Cafes, hotels and households with a terrace need an armchair that staff can set out in the morning and put away at night. We sell the covers already and want the bare folding chair frame to carry them. People lean back in it, drag it about and touch it with bare arms after it has stood in the sun, so the arms and back supports must not become hot. It is used outdoors in dry weather and stored indoors, and must cope with a year's swings in humidity. It must fold with both covers on, and stay shut when stood up or carried.

The covers are fixed:

- The seat sling has a hem along each side, 400 mm long, holding an 8 mm rod. It suits side supports with outer faces 440 to 470 mm apart.
- The back band is 165 mm tall. Its loops pass over uprights up to 28 mm across, 504 mm between centres. It measures 539 mm between loop centres, so it hangs 35 mm slack.

| Target | Value |
|---|---|
| Yearly volume | 5,000 |
| Open width and depth | at most 630 and 600 mm |
| Folded width | at most 270 mm |
| Top of the seat's side edges | 410 to 520 mm above the floor |
| Arms above those edges | 200 to 250 mm |
| Mass without covers | at most 6 kg |
| Hand force to open or fold | at most 50 N |
| Proof load, seat | 1,600 N |
| Proof load, back band | 410 N backward |
| Backward stability, EN 1022 | 600 N on the seat, 175 mm ahead of the back; 167 N backward at 715 mm height must not tip it |

The designer's answer:

## What the covers and the sitter fix

The band sets the back posts 504 mm apart. If the legs stand under the posts, the rest of the width follows: 504 + 62 for the arms is 566 mm. With legs 38 wide, their inner faces are 466 apart, which suits the sling.

The slack band sags by √(3 × 504 × 35 / 8) = 81 mm. This has two effects. The sitter's back lies 81 mm behind the posts, which makes the chair easier to tip. The band also pulls the posts inward: 205 N backward on each comes with up to 345 N inward, together 400 N.

## Folding without hinging the arms

| Choice | Option | Outcome |
|---|---|---|
| Direction | front to back | arms and posts must hinge, though each post takes 400 N |
| | **side to side** | each side stays one rigid frame, and the sling simply slackens |
| Guiding the cross | slots in the legs | rail travel of 626 × (sin 80° − sin 41°) = 206 mm needs a long slot in a 38 mm leg, which swells and binds |
| | **links** | only round pivots |
| Rear foot | straight, 55 deep | tips at about 119 N |
| | 120 deep all the way up | stable, but about 2 kg heavier a chair |
| | **55, swept to 120 at the floor** | tips at about 181 N |
| Material | aluminium tube | lighter, but hot in the sun unless arms and posts are covered |
| | spruce | about 5.4 kg (10.6 dm³ at 0.45 kg/dm³, plus 0.6 of steel), but crushes across the grain at the open stop |
| | **beech** | bears the stop, but heavy |
| Staying shut | plain tight nuts | go slack as the wood shrinks |
| | springs of 270 N under the nuts | keep their force, but ask 80 N at the seat rails, and the chair still sags open when hung from one arm |
| | **springs of 108 N and a strap** | the strap holds the sides together, and an estimated 42 N folds the chair |

Two inner frames cross between the sides. Each is hinged at its foot to one side and carries a seat rail beside the other. Four links tie the legs to the upper bars, so the whole chair moves as one.

## Sizing the cross

From foot pivot to crossing is 334 mm, and the open bars stand at 41°. That puts the foot pivots 2 × 334 × cos 41° = 504 apart, under the posts, and the tops of the seat rails at 465. The links, 135 between holes, finish 16° below level toward the middle and clear the seat rails by about 15 mm.

Folded, the bars stand at about 80° and the sides lean out 2.8°. Half the width is 59.5 to the foot pivot, 31.8 for the lean and 31 for half an arm, so the whole is 245 mm. The seat rails then lie just under the arms, so the arms can hardly go lower than 690.

On the way the posts spread. At a hem 15 mm below their tips they stand 34 mm further apart than when open. The band's 35 mm of slack just lets that pass.

## Four layers at each end

The links run between legs and bars. The outer frame's bars lie 6.4 mm inside the legs: a 4 mm link, two washers standing 1.0 proud and 0.2 play on each face. The inner frame lies 21 mm further in. Its links are therefore cranked by 21, and turned spacers of 5.4 and 26.4 mm fill the gaps at the feet.

## Landing on the legs

The seat rails overhang the bars and land with an upright flat on all four legs. Straight on the rails, the sitter's weight pushes the cross flatter. With 1,600 N straight on the rails, I estimate 925 N at each leg and 1,075 N in each link. After edge radii the contact is 16 × 12.7 = 203 mm², so 4.6 MPa. A loaded sling pulls the rails inward and relieves this. At about 1,800 N a rail it may even fold the chair: about crossing and foot, 1,800 × 208 = 374 Nm inward stand against 800 × 457 = 366 Nm downward. Before release the sling's sag must be measured and, if the pull wins, a latch added.

Of the links, the cranked ones are the tightest case. Half the offset gives 1,075 × 10.5 = 11.3 Nm. At the hole, 13.7 × 4² / 6 = 36.5 mm³ leaves 309 MPa of bending plus 20 of tension, 329 MPa in all. S355, with a yield of 355, would have only 8 % in hand, too little for links that hold up a sitter. The cranked ones are therefore of S700MC, with a yield of 700, though it wears the punches faster. Their 6 mm rivets aren't shown to hold: all of the 11.3 Nm would put 533 MPa on 21.2 mm³. The share that they really take must be worked out, and thicker ones fitted if it is too much.

## Keeping the back up

Each post is glued through the arm and 59 mm into the rear leg. At the arm it sees 400 × 99 / 1,179 mm³ = 34 MPa, well below beech's bending strength of about 100. The leg's walls beside the socket, only 7.5 mm thick, are still to be worked out.

The feet end 300 mm behind the chair's middle, the sitter's weight acts at 118 and the frame's at about 45. The chair tips at (600 × 182 + 80 × 255) / 715 = 181 N. The sweep is on the leg's back only, so its front face stays straight for the pivots.

## Friction that follows the wood

The bolts at crossings and feet each carry a spring pressed from 21 to 16 mm. At 21.7 N/mm that is 108 N. If the wood shrinks an estimated 0.75 mm, the spring loses only 16 N.

As the fold ends, springs of 270 N would ask 80 N at the seat rails: about 16 to lift the inner frames and 64 against friction. With 108 N it is 16 + 64 × 108 / 270 = 42 N. The 26 N of friction in this still outweigh the 16 that would open the chair as it stands.

## A strap for carrying

Friction alone lets the chair sag open when it hangs from one arm, as up to half its weight, 40 N, pulls the sides apart. A strap on the left front leg therefore buttons over to the right one, just under the arms. Folded, the two buttons are 175 mm apart. The strap has 180 between its holes, so that it slips over the button's head, and the sides can part by about 6 mm.

## Pieces and processes at 5,000 a year

| Piece | Material as modelled | Process and what it asks |
|---|---|---|
| Legs | beech | sawn, routed, drilled; 38 × 25 front; rear counterbored so both take the same pins |
| Side rails, stretchers | beech | sawn from planed stock; both ends bored alike |
| Arms | beech | routed from both faces |
| Brace bars | beech | sawn, routed, drilled; one 40 × 20 shape in four places |
| Seat rails | beech | moulded with a plain slot, then undercut to a 10 mm keyhole |
| Posts, spacers, buttons | beech | turned |
| Strap | coated nylon webbing | cut and punched, with a slit beside one hole |
| Links | S355 steel, the cranked ones S700MC, zinc plated | pierced and blanked; two cranked at an inside radius of two thicknesses |
| Pivot springs | spring steel, zinc plated | coiled, baked after plating |

Wooden pieces are oiled with their glue faces masked. Bought parts are 28 fluted dowels 10 × 60, eight 6 mm semi-tubular rivets, six M6 button-head bolts with nylon-insert nuts, nylon pivot washers and steel washers.

## Building the frames, then joining them

1. Glue each side rail between its legs, then add the arm, the post and the button, the left one through the strap.
2. Glue each stretcher between two bars, then add the seat rail.
3. Press nylon washers into their seats while these lie open.
4. Nest the inner frame in the outer one and bolt the crossings.
5. Glue in the foot spacers and rivet the links to the bars.
6. Bring up each side, bolt its feet and rivet its links.

## Check against the brief

The model that follows is still of beech throughout; its mass holds up its release until the spruce frame below is worked out.

| Target | Verdict |
|---|---|
| Volume | suited to the processes above; not costed |
| Open width, depth | met: 566 and 540 mm |
| Folded width | met: 245 mm, or 251 when the strap is pulled taut |
| Folds with covers on | to be tested; by calculation the band passes with only about 1 mm to spare, so the tolerances of band and links must be settled first |
| Seat edges | met: 465 mm |
| Arms above them | met: 225 mm |
| Cover fit | met but for the hem: rails 400 long and 466 over outer faces; posts 504 apart, at most 26 across, 195 high above the arms; the hem's cloth must still be checked against the 1 mm that the keyhole leaves round the rod |
| Cool to touch | met: arms and posts are wood |
| Mass | **missed**: 10.6 dm³ of beech at 0.72 kg/dm³ plus 0.6 kg of steel is 8.2 kg |
| Hand force | to be tested; estimated 42 N at the seat rails |
| Stays shut | to be tested standing, carried by both arms and hung from one; there the strap has to hold about 40 N |
| 1,600 N on the seat | to be tested; the cranked links have 113 % in hand, but rivets and sling pull are open |
| 410 N on the back | to be tested |
| A year's humidity | to be tested; the springs are estimated to lose 16 N of their 108 |
| EN 1022 | to be tested: by calculation 181 N in beech, but in spruce 172 N, only 3 % above the 167 asked, so its feet should reach further back, for which the depth has 60 mm left |

The mass is the price of stability and of a beech stop. Even rear legs as thin as the front ones would leave about 6.7 kg, and the chair would tip. To reach 6 kg the frame must be of spruce, with beech kept for the posts and let in at the stops; its joints must be tested anew. Still to be worked out are the size of those beech pads and how a spruce leg can hold the post, whose socket leaves walls of only 7.5 mm. At 5.4 kg it tips at (600 × 182 + 53 × 255) / 715 = 172 N. The beech chair keeps as much with 45 mm of slack in the band, so in spruce, with the feet where they are, the limit below must come down to the present 35 mm. A band with more than 45 mm of slack must not be fitted. The feet are oiled end grain without glides, so the chair should not stand in the wet. Nor are they ready for dragging: their end edges are sharp and must be chamfered or shod.

design.py (build123d, millimetres) builds the pieces and their assembly, and ends with product, the parts list, where each made piece names the folder of its shop programs. Its other words: bodies: what moves as one, the first standing still; joins: how the copies of a body hold; joints: a tree, each at 0 in the pose drawn; stops: copies that meet at the end of a range; loops: pins that close a linkage; order: each copy with the way it comes from, and how far; show: about six seconds of the product at work; set: formed after fitting; carries: the load of its use; yearly: how many are made in a year; spec: the ratings, loads, sizes and flows of such a product.

FILE: design.py
"""Folding director's chair frame in beech: two side frames, two crossed inner frames and four steel links."""
from math import acos, atan2, cos, hypot, radians, sin, sqrt, tan

from build123d import *


# Linkage, open
BAR_ANGLE = 41
FOOT_Z = 36  # foot pivots above the floor
FOOT_TO_CROSS = 334  # along a brace bar
CROSS_TO_LINK = 162
LINK_L = 135
RIVET_D, PIVOT_HOLE = 6, 6.3
PLAY = 0.2  # on each face of a link

# Side frames
HEIGHT = 885
ARM_Z = 690  # top of the armrests
SPAN = 360  # clear between front and rear leg; the seat rails' ends reach past it
EASE = 4  # radius on the long edges of the planed stock
LEG_W = 38
FRONT_LEG_T = 25
REAR_LEG_T = 55  # takes the post's socket
REAR_FOOT, SWEEP_R = 120, 1000  # the rear leg's back sweeps out to this depth at the floor, behind the belly of the back band
ARM_L, ARM_W, ARM_T = 520, 62, 22
ARM_NOSE = 35  # in front of the front leg
ARM_CORNER, ARM_EDGE = 10, 6  # radii in plan and all round
SIDE_RAIL_Z, SIDE_RAIL_H = 531, 50
SIDE_RAIL_T = 20
POST_TOP_D, POST_TIP, POST_HOLE = 26, 3, 23  # the post swells toward its rounded tip
POST_RAKE = 8
POST_BACK, POST_SOCKET = 25, 60  # the post is glued through the arm into the rear leg: behind the leg's front face, and how deep
POST_LEAD = 1  # chamfer at its foot

# Inner frames
BAR_W = 40
BAR_T = 20
BAR_HEEL, BAR_CORNER = 24, 5  # end beyond the foot pivot, and its corner radius
STRETCHER_UP, STRETCHER_W, STRETCHER_T = 75, 36, 24  # up the bar from the foot pivot; section
SEAT_RAIL_L, SEAT_RAIL_H = 400, 44
RAIL_LOWER, RAIL_UPPER = 19, 23  # the seat rail's sides, from the bar's centre line
SEAT_RAIL_ROUND = 16  # the edge that the sling wraps
STOP_FLAT = 16
BREAK = 1  # radius on the groove's lips
GROOVE_D, GROOVE_MOUTH, GROOVE_DEPTH = 10, 4, 9  # keyhole for the sling's hem and its rod; depth to its centre
SPACER_D, SPIGOT_L = 26, 9  # bobbins glued into the bars' feet, which fill the room that the links take higher up

# Glued joints: two fluted dowels each, and how deep these go into the side grain
DOWEL_D, DOWEL_L, DOWEL_FLUTES, DOWEL_FLUTE_R, DOWEL_CHAMFER = 10, 60, 20, 0.4, 1.5
DOWEL_PITCH, SIDE_RAIL_PITCH = 18, 30
IN_FRONT_LEG, IN_REAR_LEG, IN_ARM, IN_BAR, IN_SEAT_RAIL = 20, 30, 16, 14, 24
GLUE_ROOM = 1  # under each dowel, spigot and post
FIT = 0.1  # taken off the spigots and the posts

# Links
LINK_W = 20
LINK_T = 4  # the cranked ones are pulled off their line
CRANK_ANGLE, CRANK_R = 25, 8  # slope of the left links' set-over, and the inside radius of its bends

# Catch: a strap on the left front leg, which buttons over to the right one when the chair is folded
CATCH_Z = 605  # on the front legs, between the dowels of side rail and arm
BUTTON_D, BUTTON_H, BUTTON_NECK_D, BUTTON_IN = 20, 5, 12, 15  # head, neck, and how deep the spigot goes into the leg
STRAP_L, STRAP_W, STRAP_T = 180, 25, 2  # between its holes 5 longer than the folded buttons are apart, to slip over the head
STRAP_HOLE, STRAP_SLIT, STRAP_CUT = 12.4, 16, 1  # the slit runs inward from the free end's hole and lets the head through

# Pivots
RIVET_HEAD_D, RIVET_HEAD_H, RIVET_RIM = 11, 1.8, 0.45  # semi-tubular rivets with an oval head
RIVET_BORE, ROLL_D, ROLL_H = 4.2, 9, 1.2  # the hollow tail, rolled over its washer; it takes 3 to 4 of the rivet's length
HEAD_SINK_D = 16  # counterbores in the rear legs, so that front and rear take the same rivets and bolts
WASHER_D, WASHER_HOLE, WASHER_T = 15, 6.2, 1  # steel, under the rolled tails and at both ends of each spring
PIVOT_WASHER_D, PIVOT_WASHER_HOLE, PIVOT_WASHER_T = 18, 6.4, 1.6  # wide nylon M6, between the moving faces
SEAT_DEPTH = 0.6  # each nylon washer sticks in a seat of its own diameter
BOLT_D, BOLT_PITCH, BOLT_THREAD = 6, 1, 24  # M6 at crossing and feet; the wood turns on the plain shank
BOLT_HEAD_D, BOLT_HEAD_H, BOLT_RIM, BOLT_FLAT, BOLT_KEY, BOLT_SOCKET = 10.5, 3.3, 0.5, 5, 4, 2.1  # button head as ISO 7380
NUT_AF, NUT_HEX_H, NUT_H, NUT_COLLAR_D = 10, 5.2, 7, 9.4  # ISO 10511 M6, with a nylon insert
SPRING_D, SPRING_WIRE, SPRING_COILS = 13, 1.8, 3.5  # its 108 N give the friction that keeps the frame folded as it stands; the strap holds it when carried
SPRING_FREE, SPRING_L = 21, 16  # the nut sets it to this length, and it follows the wood as that shrinks and swells

# Pivots, seen from the front
COS, SIN = cos(radians(BAR_ANGLE)), sin(radians(BAR_ANGLE))
LEG_X = FOOT_TO_CROSS * COS
CROSS_Z = FOOT_Z + FOOT_TO_CROSS * SIN
LINK_X, LINK_Z = CROSS_TO_LINK * COS, CROSS_Z + CROSS_TO_LINK * SIN
LEG_LINK_Z = LINK_Z + sqrt(LINK_L**2 - (LEG_X - LINK_X) ** 2)
# Open, the flat of each seat rail bears on the inner faces of two legs
STOP_EDGE = (LEG_X - LEG_W / 2 - RAIL_LOWER * SIN) / COS  # the flat's lower edge, along the bar from the crossing
SHOULDER = STOP_EDGE + STOP_FLAT * SIN - SEAT_RAIL_H


def rail_to_leg(bar_angle):
    """Room between a seat rail and the legs beside it, as the bars rise."""
    c, s, leg = cos(radians(bar_angle)), sin(radians(bar_angle)), LEG_LINK_Z - FOOT_Z
    x, z = (CROSS_TO_LINK - FOOT_TO_CROSS) * c, (CROSS_TO_LINK + FOOT_TO_CROSS) * s  # the link's pivot on the bar, from the leg's foot pivot
    lean = atan2(x, z) + acos((leg**2 + x**2 + z**2 - LINK_L**2) / (2 * leg * hypot(x, z)))
    along, below = STOP_EDGE - EASE * tan(radians(90 - BAR_ANGLE) / 2), RAIL_LOWER - EASE  # centre of that edge's radius
    x, z = (along - FOOT_TO_CROSS) * c + below * s, (along + FOOT_TO_CROSS) * s - below * c
    return z * sin(lean) - x * cos(lean) - EASE - LEG_W / 2


# Folded, the legs close on the seat rails again
FOLD = next(fold / 100 for fold in range(100, 9000) if rail_to_leg(BAR_ANGLE + fold / 200) < 0)

# Outer faces of the layers, from the middle of the chair to the front or rear
PROUD = PIVOT_WASHER_T - SEAT_DEPTH
GAP = PROUD + PLAY
HEAD_Y = SPAN / 2 + FRONT_LEG_T
LINK_Y = SPAN / 2 - GAP
OUTER_Y = LINK_Y - LINK_T - GAP
CRANK = BAR_T + PROUD
INNER_Y = OUTER_Y - CRANK

LEG_L = ARM_Z - ARM_T
SWEEP = REAR_FOOT - REAR_LEG_T
SWEEP_L = sqrt(SWEEP_R**2 - (SWEEP_R - SWEEP) ** 2)  # up the leg, to where its back runs straight
ARM_FRONT = -HEAD_Y - ARM_NOSE
RAKE = radians(POST_RAKE)
POST_Y = SPAN / 2 + POST_BACK  # at the arm's underside
POST_D = POST_HOLE - FIT
POST_IN = POST_SOCKET - GLUE_ROOM
POST_L = POST_IN + round((HEIGHT - LEG_L) / cos(RAKE)) - 1
POST_SHANK = POST_IN + ARM_T + 2  # parallel up to just above the arm
SPIGOT_D = PIVOT_WASHER_D - FIT  # the spacers' sockets are as wide as the washers' seats
BAR_END = -FOOT_TO_CROSS - BAR_HEEL
BAR_HOLES = (-FOOT_TO_CROSS, 0, CROSS_TO_LINK)
STRETCHER_AT = STRETCHER_UP - FOOT_TO_CROSS
LEG_HOLES = (FOOT_Z, LEG_LINK_Z)
GROOVE_Y = (RAIL_UPPER - RAIL_LOWER) / 2
CRANK_RUN = CRANK / tan(radians(CRANK_ANGLE))
UP = (Align.CENTER, Align.CENTER, Align.MIN)

# Dowel holes in the faces, as x and y on the piece
PAIR = (-DOWEL_PITCH / 2, DOWEL_PITCH / 2)
LEG_DOWELS = [(SIDE_RAIL_Z + way * SIDE_RAIL_PITCH / 2, 0) for way in (-1, 1)]
ARM_DOWELS = [(ARM_NOSE + FRONT_LEG_T / 2, y) for y in PAIR]
BAR_DOWELS = [(STRETCHER_AT + x, 0) for x in PAIR]


def seat_dowels(bar_y):
    return [(end * (bar_y - BAR_T / 2), y) for end in (-1, 1) for y in PAIR]


# Legs, arms, bars and rails lie along X, with their underside at z = 0.
def on_face(z, points):
    return Locations(*[(x, y, z) for x, y in points])


def under_face(points):
    return Locations(*[Location((x, y, 0), (180, 0, 0)) for x, y in points])


def on_end(x, way, thickness, pitch=DOWEL_PITCH):
    return Locations(*[Location((x, side * pitch / 2, thickness / 2), (0, 90 * way, 0)) for side in (-1, 1)])


def end_depth(in_side_grain):
    return DOWEL_L - in_side_grain + GLUE_ROOM


def plank(start, end, width, thickness):
    with BuildPart() as part:
        with BuildSketch(Plane.YZ.offset(start)), Locations((0, thickness / 2)):
            RectangleRounded(width, thickness, EASE)
        extrude(amount=end - start)
    return part.part


def swept_plank():
    with BuildPart() as part:
        with BuildSketch(Plane.XZ):
            with BuildLine():
                Polyline((0, -SWEEP), (0, REAR_LEG_T), (LEG_L, REAR_LEG_T), (LEG_L, 0), (SWEEP_L, 0))
                TangentArc((SWEEP_L, 0), (0, -SWEEP), tangent=(-1, 0))
            make_face()
        extrude(amount=LEG_W / 2, both=True)
        fillet(part.edges().filter_by(Plane.XZ).filter_by(Axis.Z, reverse=True), EASE)
    return part.part


def drilled_leg(blank, thickness, dowel_in):
    with BuildPart() as leg:
        add(blank)
        with on_face(thickness, [(x, 0) for x in LEG_HOLES]):
            CounterBoreHole(PIVOT_HOLE / 2, PIVOT_WASHER_D / 2, SEAT_DEPTH)
        with on_face(thickness, LEG_DOWELS):
            Hole(DOWEL_D / 2, dowel_in + GLUE_ROOM)
    return leg.part


def make_front_leg():
    with BuildPart() as leg:
        add(drilled_leg(plank(0, LEG_L, LEG_W, FRONT_LEG_T), FRONT_LEG_T, IN_FRONT_LEG))
        with on_end(LEG_L, 1, FRONT_LEG_T):
            Hole(DOWEL_D / 2, end_depth(IN_ARM))
        with under_face([(CATCH_Z, 0)]):  # socket for the button
            Hole(DOWEL_D / 2, BUTTON_IN + GLUE_ROOM)
    return leg.part


SOCKET = Plane(Location((LEG_L, 0, REAR_LEG_T - POST_BACK), (0, 90 + POST_RAKE, 0)))  # its mouth, on the rear leg


def make_rear_leg():
    with BuildPart() as leg:
        add(drilled_leg(swept_plank(), REAR_LEG_T, IN_REAR_LEG))
        with Locations(Pos(Z=-SWEEP)), under_face([(x, 0) for x in LEG_HOLES]):
            Hole(HEAD_SINK_D / 2, REAR_FOOT - FRONT_LEG_T)
        with BuildSketch(SOCKET):
            Circle(POST_HOLE / 2)
        extrude(amount=POST_SOCKET, both=True, mode=Mode.SUBTRACT)
    return leg.part


def make_armrest():
    with BuildPart() as arm:
        with BuildSketch(), Locations((ARM_L / 2, 0)):
            RectangleRounded(ARM_L, ARM_W, ARM_CORNER)
        extrude(amount=ARM_T)
        fillet(arm.edges().filter_by(Plane.XY), ARM_EDGE)
        with under_face(ARM_DOWELS):
            Hole(DOWEL_D / 2, IN_ARM + GLUE_ROOM)
        with Locations(Location((POST_Y - ARM_FRONT, 0, 0), (0, POST_RAKE, 0))):
            Hole(POST_HOLE / 2)
    return arm.part


def cross_member(length, width, thickness, dowel_in, pitch=DOWEL_PITCH):
    with BuildPart() as member:
        add(plank(-length / 2, length / 2, width, thickness))
        for way in (-1, 1):
            with on_end(way * length / 2, way, thickness, pitch):
                Hole(DOWEL_D / 2, end_depth(dowel_in))
    return member.part


def make_side_rail():
    return cross_member(SPAN, SIDE_RAIL_H, SIDE_RAIL_T, IN_FRONT_LEG, SIDE_RAIL_PITCH)


def make_long_stretcher():
    return cross_member(2 * (OUTER_Y - BAR_T), STRETCHER_W, STRETCHER_T, IN_BAR)


def make_short_stretcher():
    return cross_member(2 * (INNER_Y - BAR_T), STRETCHER_W, STRETCHER_T, IN_BAR)


def make_brace_bar():
    with BuildPart() as bar:
        add(plank(BAR_END, SHOULDER, BAR_W, BAR_T))
        with BuildSketch() as outline:
            with Locations((BAR_END, 0)):
                Rectangle(SHOULDER - BAR_END, BAR_W, align=(Align.MIN, Align.CENTER))
            fillet(outline.vertices().group_by(Axis.X)[0], BAR_CORNER)
        extrude(amount=BAR_T, mode=Mode.INTERSECT)
        with under_face([(-FOOT_TO_CROSS, 0)]):  # socket for the spacer
            CounterBoreHole(PIVOT_HOLE / 2, PIVOT_WASHER_D / 2, SPIGOT_L + GLUE_ROOM)
        with on_face(BAR_T, [(0, 0)]):
            CounterBoreHole(PIVOT_HOLE / 2, PIVOT_WASHER_D / 2, SEAT_DEPTH)
        with under_face([(CROSS_TO_LINK, 0)]):
            CounterBoreHole(PIVOT_HOLE / 2, PIVOT_WASHER_D / 2, SEAT_DEPTH)
        with on_face(BAR_T, BAR_DOWELS):
            Hole(DOWEL_D / 2, IN_BAR + GLUE_ROOM)
        with on_end(SHOULDER, 1, BAR_T):
            Hole(DOWEL_D / 2, end_depth(IN_SEAT_RAIL))
    return bar.part


def seat_rail_section(slot_depth):
    """The profile with a plain slot, before the keyhole is undercut."""
    with BuildSketch() as section:
        Polygon((-RAIL_LOWER, 0), (RAIL_UPPER, 0), (RAIL_UPPER, SEAT_RAIL_H), (STOP_FLAT * COS - RAIL_LOWER, SEAT_RAIL_H),
                (-RAIL_LOWER, SEAT_RAIL_H - STOP_FLAT * SIN), align=None)
        fillet(section.vertices().sort_by_distance((RAIL_UPPER, SEAT_RAIL_H))[0], SEAT_RAIL_ROUND)
        fillet(section.vertices().filter_by(lambda corner: corner.X < 0 or corner.Y < 1), EASE)
        with Locations((GROOVE_Y, SEAT_RAIL_H - slot_depth)):
            Rectangle(GROOVE_MOUTH, SEAT_RAIL_H, align=(Align.CENTER, Align.MIN), mode=Mode.SUBTRACT)
        fillet(section.vertices().group_by(Axis.Y)[-1].sort_by(Axis.X)[1:3], BREAK)
    return section.sketch


def seat_rail(bar_y):
    with BuildPart() as rail:
        with BuildSketch(Plane.YZ):
            add(seat_rail_section(GROOVE_DEPTH))
            with Locations((GROOVE_Y, SEAT_RAIL_H - GROOVE_DEPTH)):
                Circle(GROOVE_D / 2, mode=Mode.SUBTRACT)
        extrude(amount=SEAT_RAIL_L / 2, both=True)
        with under_face(seat_dowels(bar_y)):
            Hole(DOWEL_D / 2, IN_SEAT_RAIL + GLUE_ROOM)
    return rail.part


def make_outer_seat_rail():
    return seat_rail(OUTER_Y)


def make_inner_seat_rail():
    return seat_rail(INNER_Y)


def make_back_post():
    with BuildPart() as post:
        with BuildSketch(Plane.XZ) as half:
            Polygon((0, 0), (POST_D / 2, 0), (POST_D / 2, POST_SHANK), (POST_TOP_D / 2, POST_L), (0, POST_L), align=None)
            fillet(half.vertices().sort_by(Axis.X)[-1], POST_TIP)
        revolve(axis=Axis.Z)
        chamfer(post.edges().group_by(Axis.Z)[0], POST_LEAD)
    return post.part


def spacer(bar_y):
    with BuildPart() as bobbin:
        Cylinder(SPACER_D / 2, SPAN / 2 - PROUD - bar_y, align=UP)
        with BuildSketch():
            Circle(SPIGOT_D / 2)
        extrude(amount=-SPIGOT_L)
        Hole(PIVOT_HOLE / 2)
    return bobbin.part


def make_short_spacer():
    return spacer(OUTER_Y)


def make_long_spacer():
    return spacer(INNER_Y)


def make_flat_link():
    with BuildPart() as link:
        with BuildSketch(), Locations((LINK_L / 2, 0)):
            SlotCenterToCenter(LINK_L, LINK_W)
        extrude(amount=LINK_T)
        with Locations((0, 0), (LINK_L, 0)):
            Hole(PIVOT_HOLE / 2)
    return link.part


def make_cranked_link():
    start = (LINK_L - CRANK_RUN) / 2
    with BuildPart() as link:
        with BuildSketch(Plane.XZ):
            with BuildLine():
                FilletPolyline((-LINK_W, LINK_T / 2), (start, LINK_T / 2), (start + CRANK_RUN, CRANK + LINK_T / 2),
                               (LINK_L + LINK_W, CRANK + LINK_T / 2), radius=CRANK_R + LINK_T / 2)
                offset(amount=LINK_T / 2)
            make_face()
        extrude(amount=LINK_W, both=True)
        with BuildSketch(), Locations((LINK_L / 2, 0)):
            SlotCenterToCenter(LINK_L, LINK_W)
        extrude(amount=CRANK + LINK_T, mode=Mode.INTERSECT)
        with Locations((0, 0), (LINK_L, 0)):
            Hole(PIVOT_HOLE / 2)
    return link.part


def make_catch_button():
    neck, spigot = STRAP_T + PLAY, (DOWEL_D - FIT) / 2
    with BuildPart() as button:
        with BuildSketch(Plane.XZ):
            Polygon((0, -BUTTON_IN), (spigot, -BUTTON_IN), (spigot, 0), (BUTTON_NECK_D / 2, 0), (BUTTON_NECK_D / 2, neck),
                    (BUTTON_D / 2, neck), (BUTTON_D / 2, neck + BUTTON_H), (0, neck + BUTTON_H), align=None)
        revolve(axis=Axis.Z)
        fillet(button.edges().group_by(Axis.Z)[-1], BREAK)
    return button.part


def make_catch_strap():
    with BuildPart() as strap:
        with BuildSketch():
            with Locations((STRAP_L / 2, 0)):
                SlotCenterToCenter(STRAP_L, STRAP_W)
            with Locations((STRAP_L - STRAP_SLIT / 2, 0)):
                Rectangle(STRAP_SLIT, STRAP_CUT, mode=Mode.SUBTRACT)
        extrude(amount=STRAP_T)
        with Locations((0, 0), (STRAP_L, 0)):
            Hole(STRAP_HOLE / 2)
    return strap.part


def make_rivet(grip):
    """As set: the machine rolls the hollow tail to a fixed height, and the shank doesn't swell."""
    with BuildPart() as rivet:
        with BuildSketch(Plane.XZ):
            with BuildLine():
                r, rise = RIVET_HEAD_D / 2, RIVET_HEAD_H - RIVET_RIM
                RadiusArc((0, RIVET_HEAD_H), (r, RIVET_RIM), (r**2 + rise**2) / (2 * rise))
                Polyline((r, RIVET_RIM), (r, 0), (RIVET_D / 2, 0), (RIVET_D / 2, -grip), (ROLL_D / 2, -grip))
                ThreePointArc((ROLL_D / 2, -grip), ((ROLL_D + RIVET_BORE) / 4, -grip - ROLL_H), (RIVET_BORE / 2, -grip))
                Polyline((RIVET_BORE / 2, -grip), (0, ROLL_H - grip), (0, RIVET_HEAD_H))
            make_face()
        revolve(axis=Axis.Z)
    return rivet.part


def ring(outside, bore, length):
    with BuildPart() as part:
        Cylinder(outside / 2, length, align=UP)
        Hole(bore / 2)
    return part.part


def make_bolt(length):
    with BuildPart() as bolt:
        with BuildSketch(Plane.XZ):
            with BuildLine():
                r = BOLT_HEAD_D / 2
                Polyline((r, BOLT_RIM), (r, 0), (BOLT_D / 2, 0), (BOLT_D / 2, -length), (0, -length), (0, BOLT_HEAD_H), (BOLT_FLAT / 2, BOLT_HEAD_H))
                RadiusArc((BOLT_FLAT / 2, BOLT_HEAD_H), (r, BOLT_RIM), BOLT_D)
            make_face()
        revolve(axis=Axis.Z)
        chamfer(bolt.edges().group_by(Axis.Z)[0], 0.6 * BOLT_PITCH)
        with BuildSketch(Plane.XY.offset(BOLT_HEAD_H)):
            RegularPolygon(BOLT_KEY / 2, 6, major_radius=False)
        extrude(amount=-BOLT_SOCKET, mode=Mode.SUBTRACT)
    return bolt.part


def make_lock_nut():
    with BuildPart() as nut:
        with BuildSketch():
            RegularPolygon(NUT_AF / 2, 6, major_radius=False)
        extrude(amount=NUT_HEX_H)
        Cylinder(NUT_COLLAR_D / 2, NUT_H, align=UP)
        fillet(nut.edges().group_by(Axis.Z)[-1], BREAK)
        Hole(BOLT_D / 2)
    return nut.part


def make_pivot_spring():
    return ring(SPRING_D, SPRING_D - 2 * SPRING_WIRE, SPRING_L)


def make_dowel():
    with BuildPart() as dowel:
        Cylinder(DOWEL_D / 2, DOWEL_L)
        chamfer(dowel.edges().filter_by(GeomType.CIRCLE), DOWEL_CHAMFER)
        with PolarLocations(DOWEL_D / 2, DOWEL_FLUTES, start_angle=180 / DOWEL_FLUTES):
            Cylinder(DOWEL_FLUTE_R, DOWEL_L, mode=Mode.SUBTRACT)
    return dowel.part


# Places. side: -1 left, 1 right; end: -1 front, 1 rear. The outer frame rises to the right, the inner one to the left.
SIDES = ENDS = (-1, 1)
BAR_Y = {1: OUTER_Y, -1: INNER_Y}  # by the side that the frame rises to
LEG_T = {-1: FRONT_LEG_T, 1: REAR_LEG_T}


def place(origin, x_dir, z_dir):
    return Plane(origin, x_dir, z_dir).location


def up_bar(side):
    return Vector(side * COS, 0, SIN)


def on_bar(side, along, y=0):
    return Vector(0, y, CROSS_Z) + up_bar(side) * along

def leg_place(side, end):
    return place((side * LEG_X, end * (SPAN / 2 + LEG_T[end]), 0), (0, 0, 1), (0, -end, 0))


def arm_place(side):
    return Location((side * LEG_X, ARM_FRONT, LEG_L), (0, 0, 90))


def post_place(side):
    return Location((side * LEG_X, POST_Y, LEG_L), (-POST_RAKE, 0, 0)) * Pos(Z=-POST_IN)


def catch_place(side):
    """On the front leg's face, with Z pointing forward."""
    return Location((side * LEG_X, -HEAD_Y, CATCH_Z), (90, 0, 0))


def bar_place(side, end):
    return place(on_bar(side, 0, end * BAR_Y[side]), up_bar(side), (0, -end, 0))


def seat_rail_place(side):
    return place(on_bar(side, SHOULDER), (0, side, 0), up_bar(side))


def link_place(side, end):
    return place((side * LEG_X, end * LINK_Y, LEG_LINK_Z), (side * (LINK_X - LEG_X), 0, LINK_Z - LEG_LINK_Z), (0, -end, 0))


def stretcher_place(side):
    return place(on_bar(side, STRETCHER_AT), (0, 1, 0), (-side * SIN, 0, COS)) * Pos(Z=-STRETCHER_T / 2)


def side_dowel_places(side):
    """Front leg to rail, rear leg to rail, front leg to arm."""
    return [*[leg_place(side, end) * Pos(x, y, LEG_T[end] - depth + DOWEL_L / 2) for end, depth in zip(ENDS, (IN_FRONT_LEG, IN_REAR_LEG)) for x, y in LEG_DOWELS],
            *[arm_place(side) * Pos(x, y, IN_ARM - DOWEL_L / 2) for x, y in ARM_DOWELS]]


def frame_dowel_places(side):
    """Front and rear bar to stretcher, front and rear bar to seat rail."""
    return [*[bar_place(side, end) * Pos(x, y, BAR_T - IN_BAR + DOWEL_L / 2) for end in ENDS for x, y in BAR_DOWELS],
            *[seat_rail_place(side) * Pos(side * x, y, IN_SEAT_RAIL - DOWEL_L / 2) for x, y in seat_dowels(BAR_Y[side])]]


def pivot(pin, y):
    """Front and rear place on a pivot, y from the middle, with Z pointing outward."""
    return [Location((pin["x"], end * y, pin["z"]), (-90 * end, 0, 0)) for end in ENDS]


# Each pair of pivots: the bolt's or rivet's length as bought, the face under its head, the inner face of its nylon washer, and the face under its nut or rolled tail
SPRUNG = 2 * WASHER_T + SPRING_L  # at crossing and feet a spring lies between two washers
CROSSING = dict(x=0, z=CROSS_Z, length=70, head=OUTER_Y, nylon=INNER_Y, tail=INNER_Y - BAR_T + SEAT_DEPTH - SPRUNG)
FOOT = {s: dict(x=s * LEG_X, z=FOOT_Z, length=length, head=HEAD_Y, nylon=SPAN / 2 - PROUD, tail=BAR_Y[-s] - BAR_T - SPRUNG) for s, length in zip(SIDES, (80, 100))}
BAR_PIN = {s: dict(x=s * LINK_X, z=LINK_Z, length=30, head=BAR_Y[s] + GAP + LINK_T + PLAY, nylon=BAR_Y[s] - SEAT_DEPTH, tail=BAR_Y[s] - BAR_T - WASHER_T) for s in SIDES}
LEG_PIN = {s: dict(x=s * LEG_X, z=LEG_LINK_Z, length=35, head=HEAD_Y, nylon=SPAN / 2 - PROUD, tail=LINK_Y - LINK_T - PLAY - WASHER_T) for s in SIDES}
SPRUNG_PINS = [CROSSING, *FOOT.values()]

PINS = [*SPRUNG_PINS, *BAR_PIN.values(), *LEG_PIN.values()]


def bolts(pin):
    bolt = make_bolt(pin["length"])
    return [at * bolt for at in pivot(pin, pin["head"])]


def rivets(*pins):
    rivet = make_rivet(pins[0]["head"] - pins[0]["tail"])
    return [at * rivet for pin in pins for at in pivot(pin, pin["head"])]


if __name__ == "__main__":
    front_leg, rear_leg, armrest, side_rail, back_post = make_front_leg(), make_rear_leg(), make_armrest(), make_side_rail(), make_back_post()
    brace_bar, flat_link, cranked_link, catch_button = make_brace_bar(), make_flat_link(), make_cranked_link(), make_catch_button()
    short_spacer, long_spacer, dowel, pivot_spring, lock_nut = make_short_spacer(), make_long_spacer(), make_dowel(), make_pivot_spring(), make_lock_nut()
    washer, pivot_washer = ring(WASHER_D, WASHER_HOLE, WASHER_T), ring(PIVOT_WASHER_D, PIVOT_WASHER_HOLE, PIVOT_WASHER_T)
    assembly = Compound(children=[
        *[leg_place(s, -1) * front_leg for s in SIDES],  # Front leg
        *[leg_place(s, 1) * rear_leg for s in SIDES],  # Rear leg
        *[place((s * LEG_X - SIDE_RAIL_T / 2, 0, SIDE_RAIL_Z), (0, 1, 0), (1, 0, 0)) * side_rail for s in SIDES],  # Side rail
        *[arm_place(s) * armrest for s in SIDES],  # Armrest
        *[post_place(s) * back_post for s in SIDES],  # Back post
        *[bar_place(s, e) * brace_bar for s in SIDES for e in ENDS],  # Brace bar
        seat_rail_place(-1) * make_inner_seat_rail(),  # Inner seat rail-1
        seat_rail_place(1) * make_outer_seat_rail(),  # Outer seat rail-1
        stretcher_place(-1) * make_short_stretcher(),  # Short stretcher-1
        stretcher_place(1) * make_long_stretcher(),  # Long stretcher-1
        *[at * dowel for s in SIDES for at in side_dowel_places(s)],  # Dowel
        *[at * dowel for s in SIDES for at in frame_dowel_places(s)],  # Dowel
        *[link_place(-1, e) * cranked_link for e in ENDS],  # Cranked link
        *[link_place(1, e) * flat_link for e in ENDS],  # Flat link
        *[at * short_spacer for at in pivot(FOOT[-1], OUTER_Y)],  # Short spacer
        *[at * long_spacer for at in pivot(FOOT[1], INNER_Y)],  # Long spacer
        *[catch_place(s) * catch_button for s in SIDES],  # Catch button
        catch_place(-1) * Rot(Z=-90) * make_catch_strap(),  # Catch strap-1
        *bolts(CROSSING),  # Crossing bolt
        *bolts(FOOT[-1]),  # Short foot bolt
        *bolts(FOOT[1]),  # Long foot bolt
        *rivets(*BAR_PIN.values()),  # Bar rivet
        *rivets(*LEG_PIN.values()),  # Leg rivet
        *[at * pivot_washer for pin in PINS for at in pivot(pin, pin["nylon"])],  # Pivot washer
        *[at * washer for pin in PINS for at in pivot(pin, pin["tail"])],  # Tail washer
        *[at * pivot_spring for pin in SPRUNG_PINS for at in pivot(pin, pin["tail"] + WASHER_T)],  # Pivot spring
        *[at * washer for pin in SPRUNG_PINS for at in pivot(pin, pin["tail"] + WASHER_T + SPRING_L)],  # Tail washer
        *[at * Rot(X=180) * lock_nut for pin in SPRUNG_PINS for at in pivot(pin, pin["tail"])],  # Lock nut
    ])


def copies(name, *numbers):
    return [f"{name}-{n}" for n in numbers]


def put(names, way, travel):
    return {"put": names, "from": list(way), "travel": travel}


def dowel_pairs(first, count):
    return [copies("Dowel", first + 2 * k, first + 2 * k + 1) for k in range(count)]


def side_frame(n):
    return [f"{name}-{n}" for name in ("Front leg", "Rear leg", "Side rail", "Armrest", "Back post")]


LEFT, RIGHT = side_frame(1), side_frame(2)
CATCH = {-1: ["Catch strap-1", "Catch button-1"], 1: ["Catch button-2"]}  # by side, in the order in which they go on
INNER = ["Brace bar-1", "Brace bar-2", "Short stretcher-1", "Inner seat rail-1"]
OUTER = ["Brace bar-3", "Brace bar-4", "Long stretcher-1", "Outer seat rail-1"]
DOWELS = {"left side": dowel_pairs(1, 3), "right side": dowel_pairs(7, 3), "inner frame": dowel_pairs(13, 4), "outer frame": dowel_pairs(21, 4)}
# The two members that each pair of dowels joins
DOWELLED = [*[(side[a], side[b]) for side in (LEFT, RIGHT) for a, b in ((0, 2), (1, 2), (0, 3))],
            *[(bar, member) for frame in (INNER, OUTER) for member in frame[2:] for bar in frame[:2]]]
BOLTS = {"Crossing bolt": CROSSING, "Short foot bolt": FOOT[-1], "Long foot bolt": FOOT[1]}
RIVETS = {"Bar rivet": BAR_PIN.values(), "Leg rivet": LEG_PIN.values()}
BOLT_COPIES = [copy for name in BOLTS for copy in copies(name, 1, 2)]
RIVET_COPIES = [f"{name}-{n + 1}" for name, pins in RIVETS.items() for n in range(2 * len(pins))]
PIN_COPIES = BOLT_COPIES + RIVET_COPIES


def numbers(*pins):
    return [2 * PINS.index(pin) + n for pin in pins for n in (1, 2)]


def fastened(n):
    """Bolt or rivet n, and what lies on its tail in the order in which it goes on."""
    if n > len(BOLT_COPIES):
        return [PIN_COPIES[n - 1], f"Tail washer-{n}"]
    return [PIN_COPIES[n - 1], f"Tail washer-{n + len(PIN_COPIES)}", f"Pivot spring-{n}", f"Tail washer-{n}", f"Lock nut-{n}"]


def hardware(*pins):
    return [copy for n in numbers(*pins) for copy in (*fastened(n), f"Pivot washer-{n}")]


def seating(pin, way):
    """The nylon washers are pushed into their seats from outside (1) or inside (-1), while these lie open."""
    return [put([f"Pivot washer-{n}"], (0, way * end, 0), 10) for n, end in zip(numbers(pin), ENDS)]


def fastening(pin):
    return [step for n, end in zip(numbers(pin), ENDS)
            for step in (put(fastened(n)[:1], (0, end, 0), 200), *[put([copy], (0, -end, 0), 35) for copy in fastened(n)[1:]])]


def side_steps(members, dowels, side):
    front, rear, rail, arm, post = members
    return [{"put": [rear]}, *[put(names, (0, -1, 0), 50) for names in (dowels[1], [rail], dowels[0], [front])],
            put(dowels[2], (0, 0, 1), 50), put([arm], (0, 0, 1), 30), put([post], (0, sin(RAKE), cos(RAKE)), 100),
            *[put([name], (0, -1, 0), 50) for name in CATCH[side]],
            *seating(FOOT[side], -1), *seating(LEG_PIN[side], -1)]


def inner_steps(members, dowels, side):
    front, rear, stretcher, rail = members
    return [{"put": [rear]}, *[put(names, (0, -1, 0), 50) for names in (dowels[1], [stretcher], dowels[0], [front])],
            put(dowels[2] + dowels[3], up_bar(side), 50), put([rail], up_bar(side), 40), *seating(BAR_PIN[side], 1)]


def hinge(name, on, moves, pin, **more):
    return {"name": name, "type": "hinge", "on": on, "moves": moves, "at": [pin["x"], 0, pin["z"]], "axis": [0, 1, 0], **more}


WOODEN = ("Front leg", "Rear leg", "Side rail", "Armrest", "Back post", "Brace bar", "Inner seat rail", "Outer seat rail",
          "Short stretcher", "Long stretcher", "Short spacer", "Long spacer", "Catch button")

product = {
    "name": "Folding director's chair frame",
    "yearly": 5000,
    "pieces": {
        # Each wooden piece is sanded and dipped in a pale oil, with its glue faces masked
        **{name: {"folder": name.lower().replace(" ", "_"), "material": "beech", "finish": "beech"} for name in WOODEN},
        "Flat link": {"folder": "flat_link", "material": "structural steel S355", "finish": "zinc steel"},
        "Cranked link": {"folder": "cranked_link", "material": "structural steel S700MC", "finish": "zinc steel"},
        "Catch strap": {"folder": "catch_strap", "material": "pa66", "finish": "white nylon"},  # coated webbing
        "Pivot spring": {"folder": "pivot_spring", "material": "spring steel", "finish": "zinc steel"},
        **{name: {"bought": f"semi-tubular rivet {RIVET_D} x {pin['length']}, oval head, steel", "material": "zinc steel", "finish": "zinc steel", "set": True}
           for name, (pin, *_) in RIVETS.items()},
        **{name: {"bought": f"button head bolt M{BOLT_D} x {pin['length']}, hexagon socket, part-threaded, class 8.8", "material": "zinc steel", "finish": "zinc steel",
                  "threads": [{"male": True, "d": BOLT_D, "pitch": BOLT_PITCH, "from": [0, 0, -pin["length"]], "to": [0, 0, BOLT_THREAD - pin["length"]]}]}
           for name, pin in BOLTS.items()},
        "Lock nut": {"bought": f"ISO10511 M{BOLT_D}"},
        "Tail washer": {"bought": f"rivet back-up washer {WASHER_HOLE} x {WASHER_D} x {WASHER_T}, zinc steel", "material": "zinc steel", "finish": "zinc steel"},
        "Pivot washer": {"bought": "plastic washer M6, 6.4 x 18 x 1.6, wide, nylon", "material": "pa66", "finish": "white nylon", "grams": 0.41},
        "Dowel": {"bought": f"wood dowel {DOWEL_D} x {DOWEL_L}, beech, fluted", "material": "beech", "finish": "beech", "grams": 3.1},
    },
    # Bolts, rivets and washers are free to turn in both pieces that they join; each is counted with one of the two
    "bodies": {
        "left side": LEFT + CATCH[-1] + sum(DOWELS["left side"], []) + hardware(FOOT[-1], LEG_PIN[-1]),
        "outer frame": OUTER + sum(DOWELS["outer frame"], []) + copies("Short spacer", 1, 2) + hardware(CROSSING, BAR_PIN[1]),
        "inner frame": INNER + sum(DOWELS["inner frame"], []) + copies("Long spacer", 1, 2) + hardware(BAR_PIN[-1]),
        "right side": RIGHT + CATCH[1] + sum(DOWELS["right side"], []) + hardware(FOOT[1], LEG_PIN[1]),
        "left front link": ["Cranked link-1"], "left rear link": ["Cranked link-2"],
        "right front link": ["Flat link-1"], "right rear link": ["Flat link-2"],
    },
    "joins": [
        *[[*members, "glue"] for members in DOWELLED],
        *[[dowel, member, "glue"] for pair, members in zip(sum(DOWELS.values(), []), DOWELLED) for dowel in pair for member in members],
        *[[side[a], side[b], "glue"] for side in (LEFT, RIGHT) for a, b in ((1, 3), (1, 4), (3, 4))],
        *[[frame[n - 1], f"{bobbin}-{n}", "glue"] for frame, bobbin in ((INNER, "Long spacer"), (OUTER, "Short spacer")) for n in (1, 2)],
        *[[side[0], f"Catch button-{n}", "glue"] for n, side in enumerate((LEFT, RIGHT), 1)],
        *[[rivet, f"Tail washer-{n}", "stake"] for n, rivet in enumerate(RIVET_COPIES, len(BOLT_COPIES) + 1)],
    ],
    "joints": [
        hinge("left foot", "left side", "outer frame", FOOT[-1], holds_by=["Pivot washer-3", "Short spacer-1"]),
        hinge("fold", "outer frame", "inner frame", CROSSING, range=[0, FOLD], lifted=True, holds_by=["Pivot washer-1", "Brace bar-1"]),
        hinge("right foot", "inner frame", "right side", FOOT[1], holds_by=["Pivot washer-5", "Long spacer-1"]),
        *[hinge(f"{side} {end} link", f"{side} side", f"{side} {end} link", LEG_PIN[s]) for s, side in zip(SIDES, ("left", "right")) for end in ("front", "rear")],
    ],
    "loops": [{"between": [f"{side} {end} link", frame], "at": [s * LINK_X, e * BAR_Y[s], LINK_Z], "axis": [0, 1, 0]}
              for s, side, frame in ((-1, "left", "inner frame"), (1, "right", "outer frame")) for e, end in zip(ENDS, ("front", "rear"))],
    "stops": [{"joint": "fold", "at": at, "between": [frame[3], leg]} for at in (0, FOLD) for frame, side in ((INNER, LEFT), (OUTER, RIGHT)) for leg in side[:2]],
    "order": [
        {"group": "left side", "steps": side_steps(LEFT, DOWELS["left side"], -1)},
        {"group": "right side", "steps": side_steps(RIGHT, DOWELS["right side"], 1)},
        {"group": "inner frame", "steps": inner_steps(INNER, DOWELS["inner frame"], -1)},
        *inner_steps(OUTER, DOWELS["outer frame"], 1), *seating(CROSSING, -1),
        put(["@inner frame"], up_bar(-1), 450), *fastening(CROSSING),
        *[put([f"Short spacer-{n}", f"Long spacer-{n}"], (0, end, 0), 30) for n, end in enumerate(ENDS, 1)],
        *[put([f"Cranked link-{n}", f"Flat link-{n}"], (0, end, 0), 30) for n, end in enumerate(ENDS, 1)],
        *fastening(BAR_PIN[-1]), *fastening(BAR_PIN[1]),
        put(["@left side"], (-1, 0, 0), 80), *fastening(FOOT[-1]), *fastening(LEG_PIN[-1]),
        put(["@right side"], (1, 0, 0), 80), *fastening(FOOT[1]), *fastening(LEG_PIN[1]),
    ],
    "show": [{"move": {"fold": FOLD}, "seconds": 3}, {"move": {"fold": 0}, "seconds": 3}],
    # The sitter hangs in the buyer's sling, which also pulls each rail inward with about 1,800 N and so relieves the stops; put straight on the rails
    "carries": [{"on": ["Inner seat rail-1", "Outer seat rail-1"], "newtons": 1600}],
    # The back band has 35 of slack, which the posts' tips take up as the fold begins; 410 N in it pull each post 205 N backward and up to 345 N inward
    "spec": {"size": [570, 540, HEIGHT],
             "loads": [{"on": post, "newtons": 400, "way": [-0.86 * s, 0.51, 0], "at": list((post_place(s) * Pos(Z=(POST_SHANK + POST_L) / 2)).position)}
                       for s, post in zip(SIDES, copies("Back post", 1, 2))]},
}
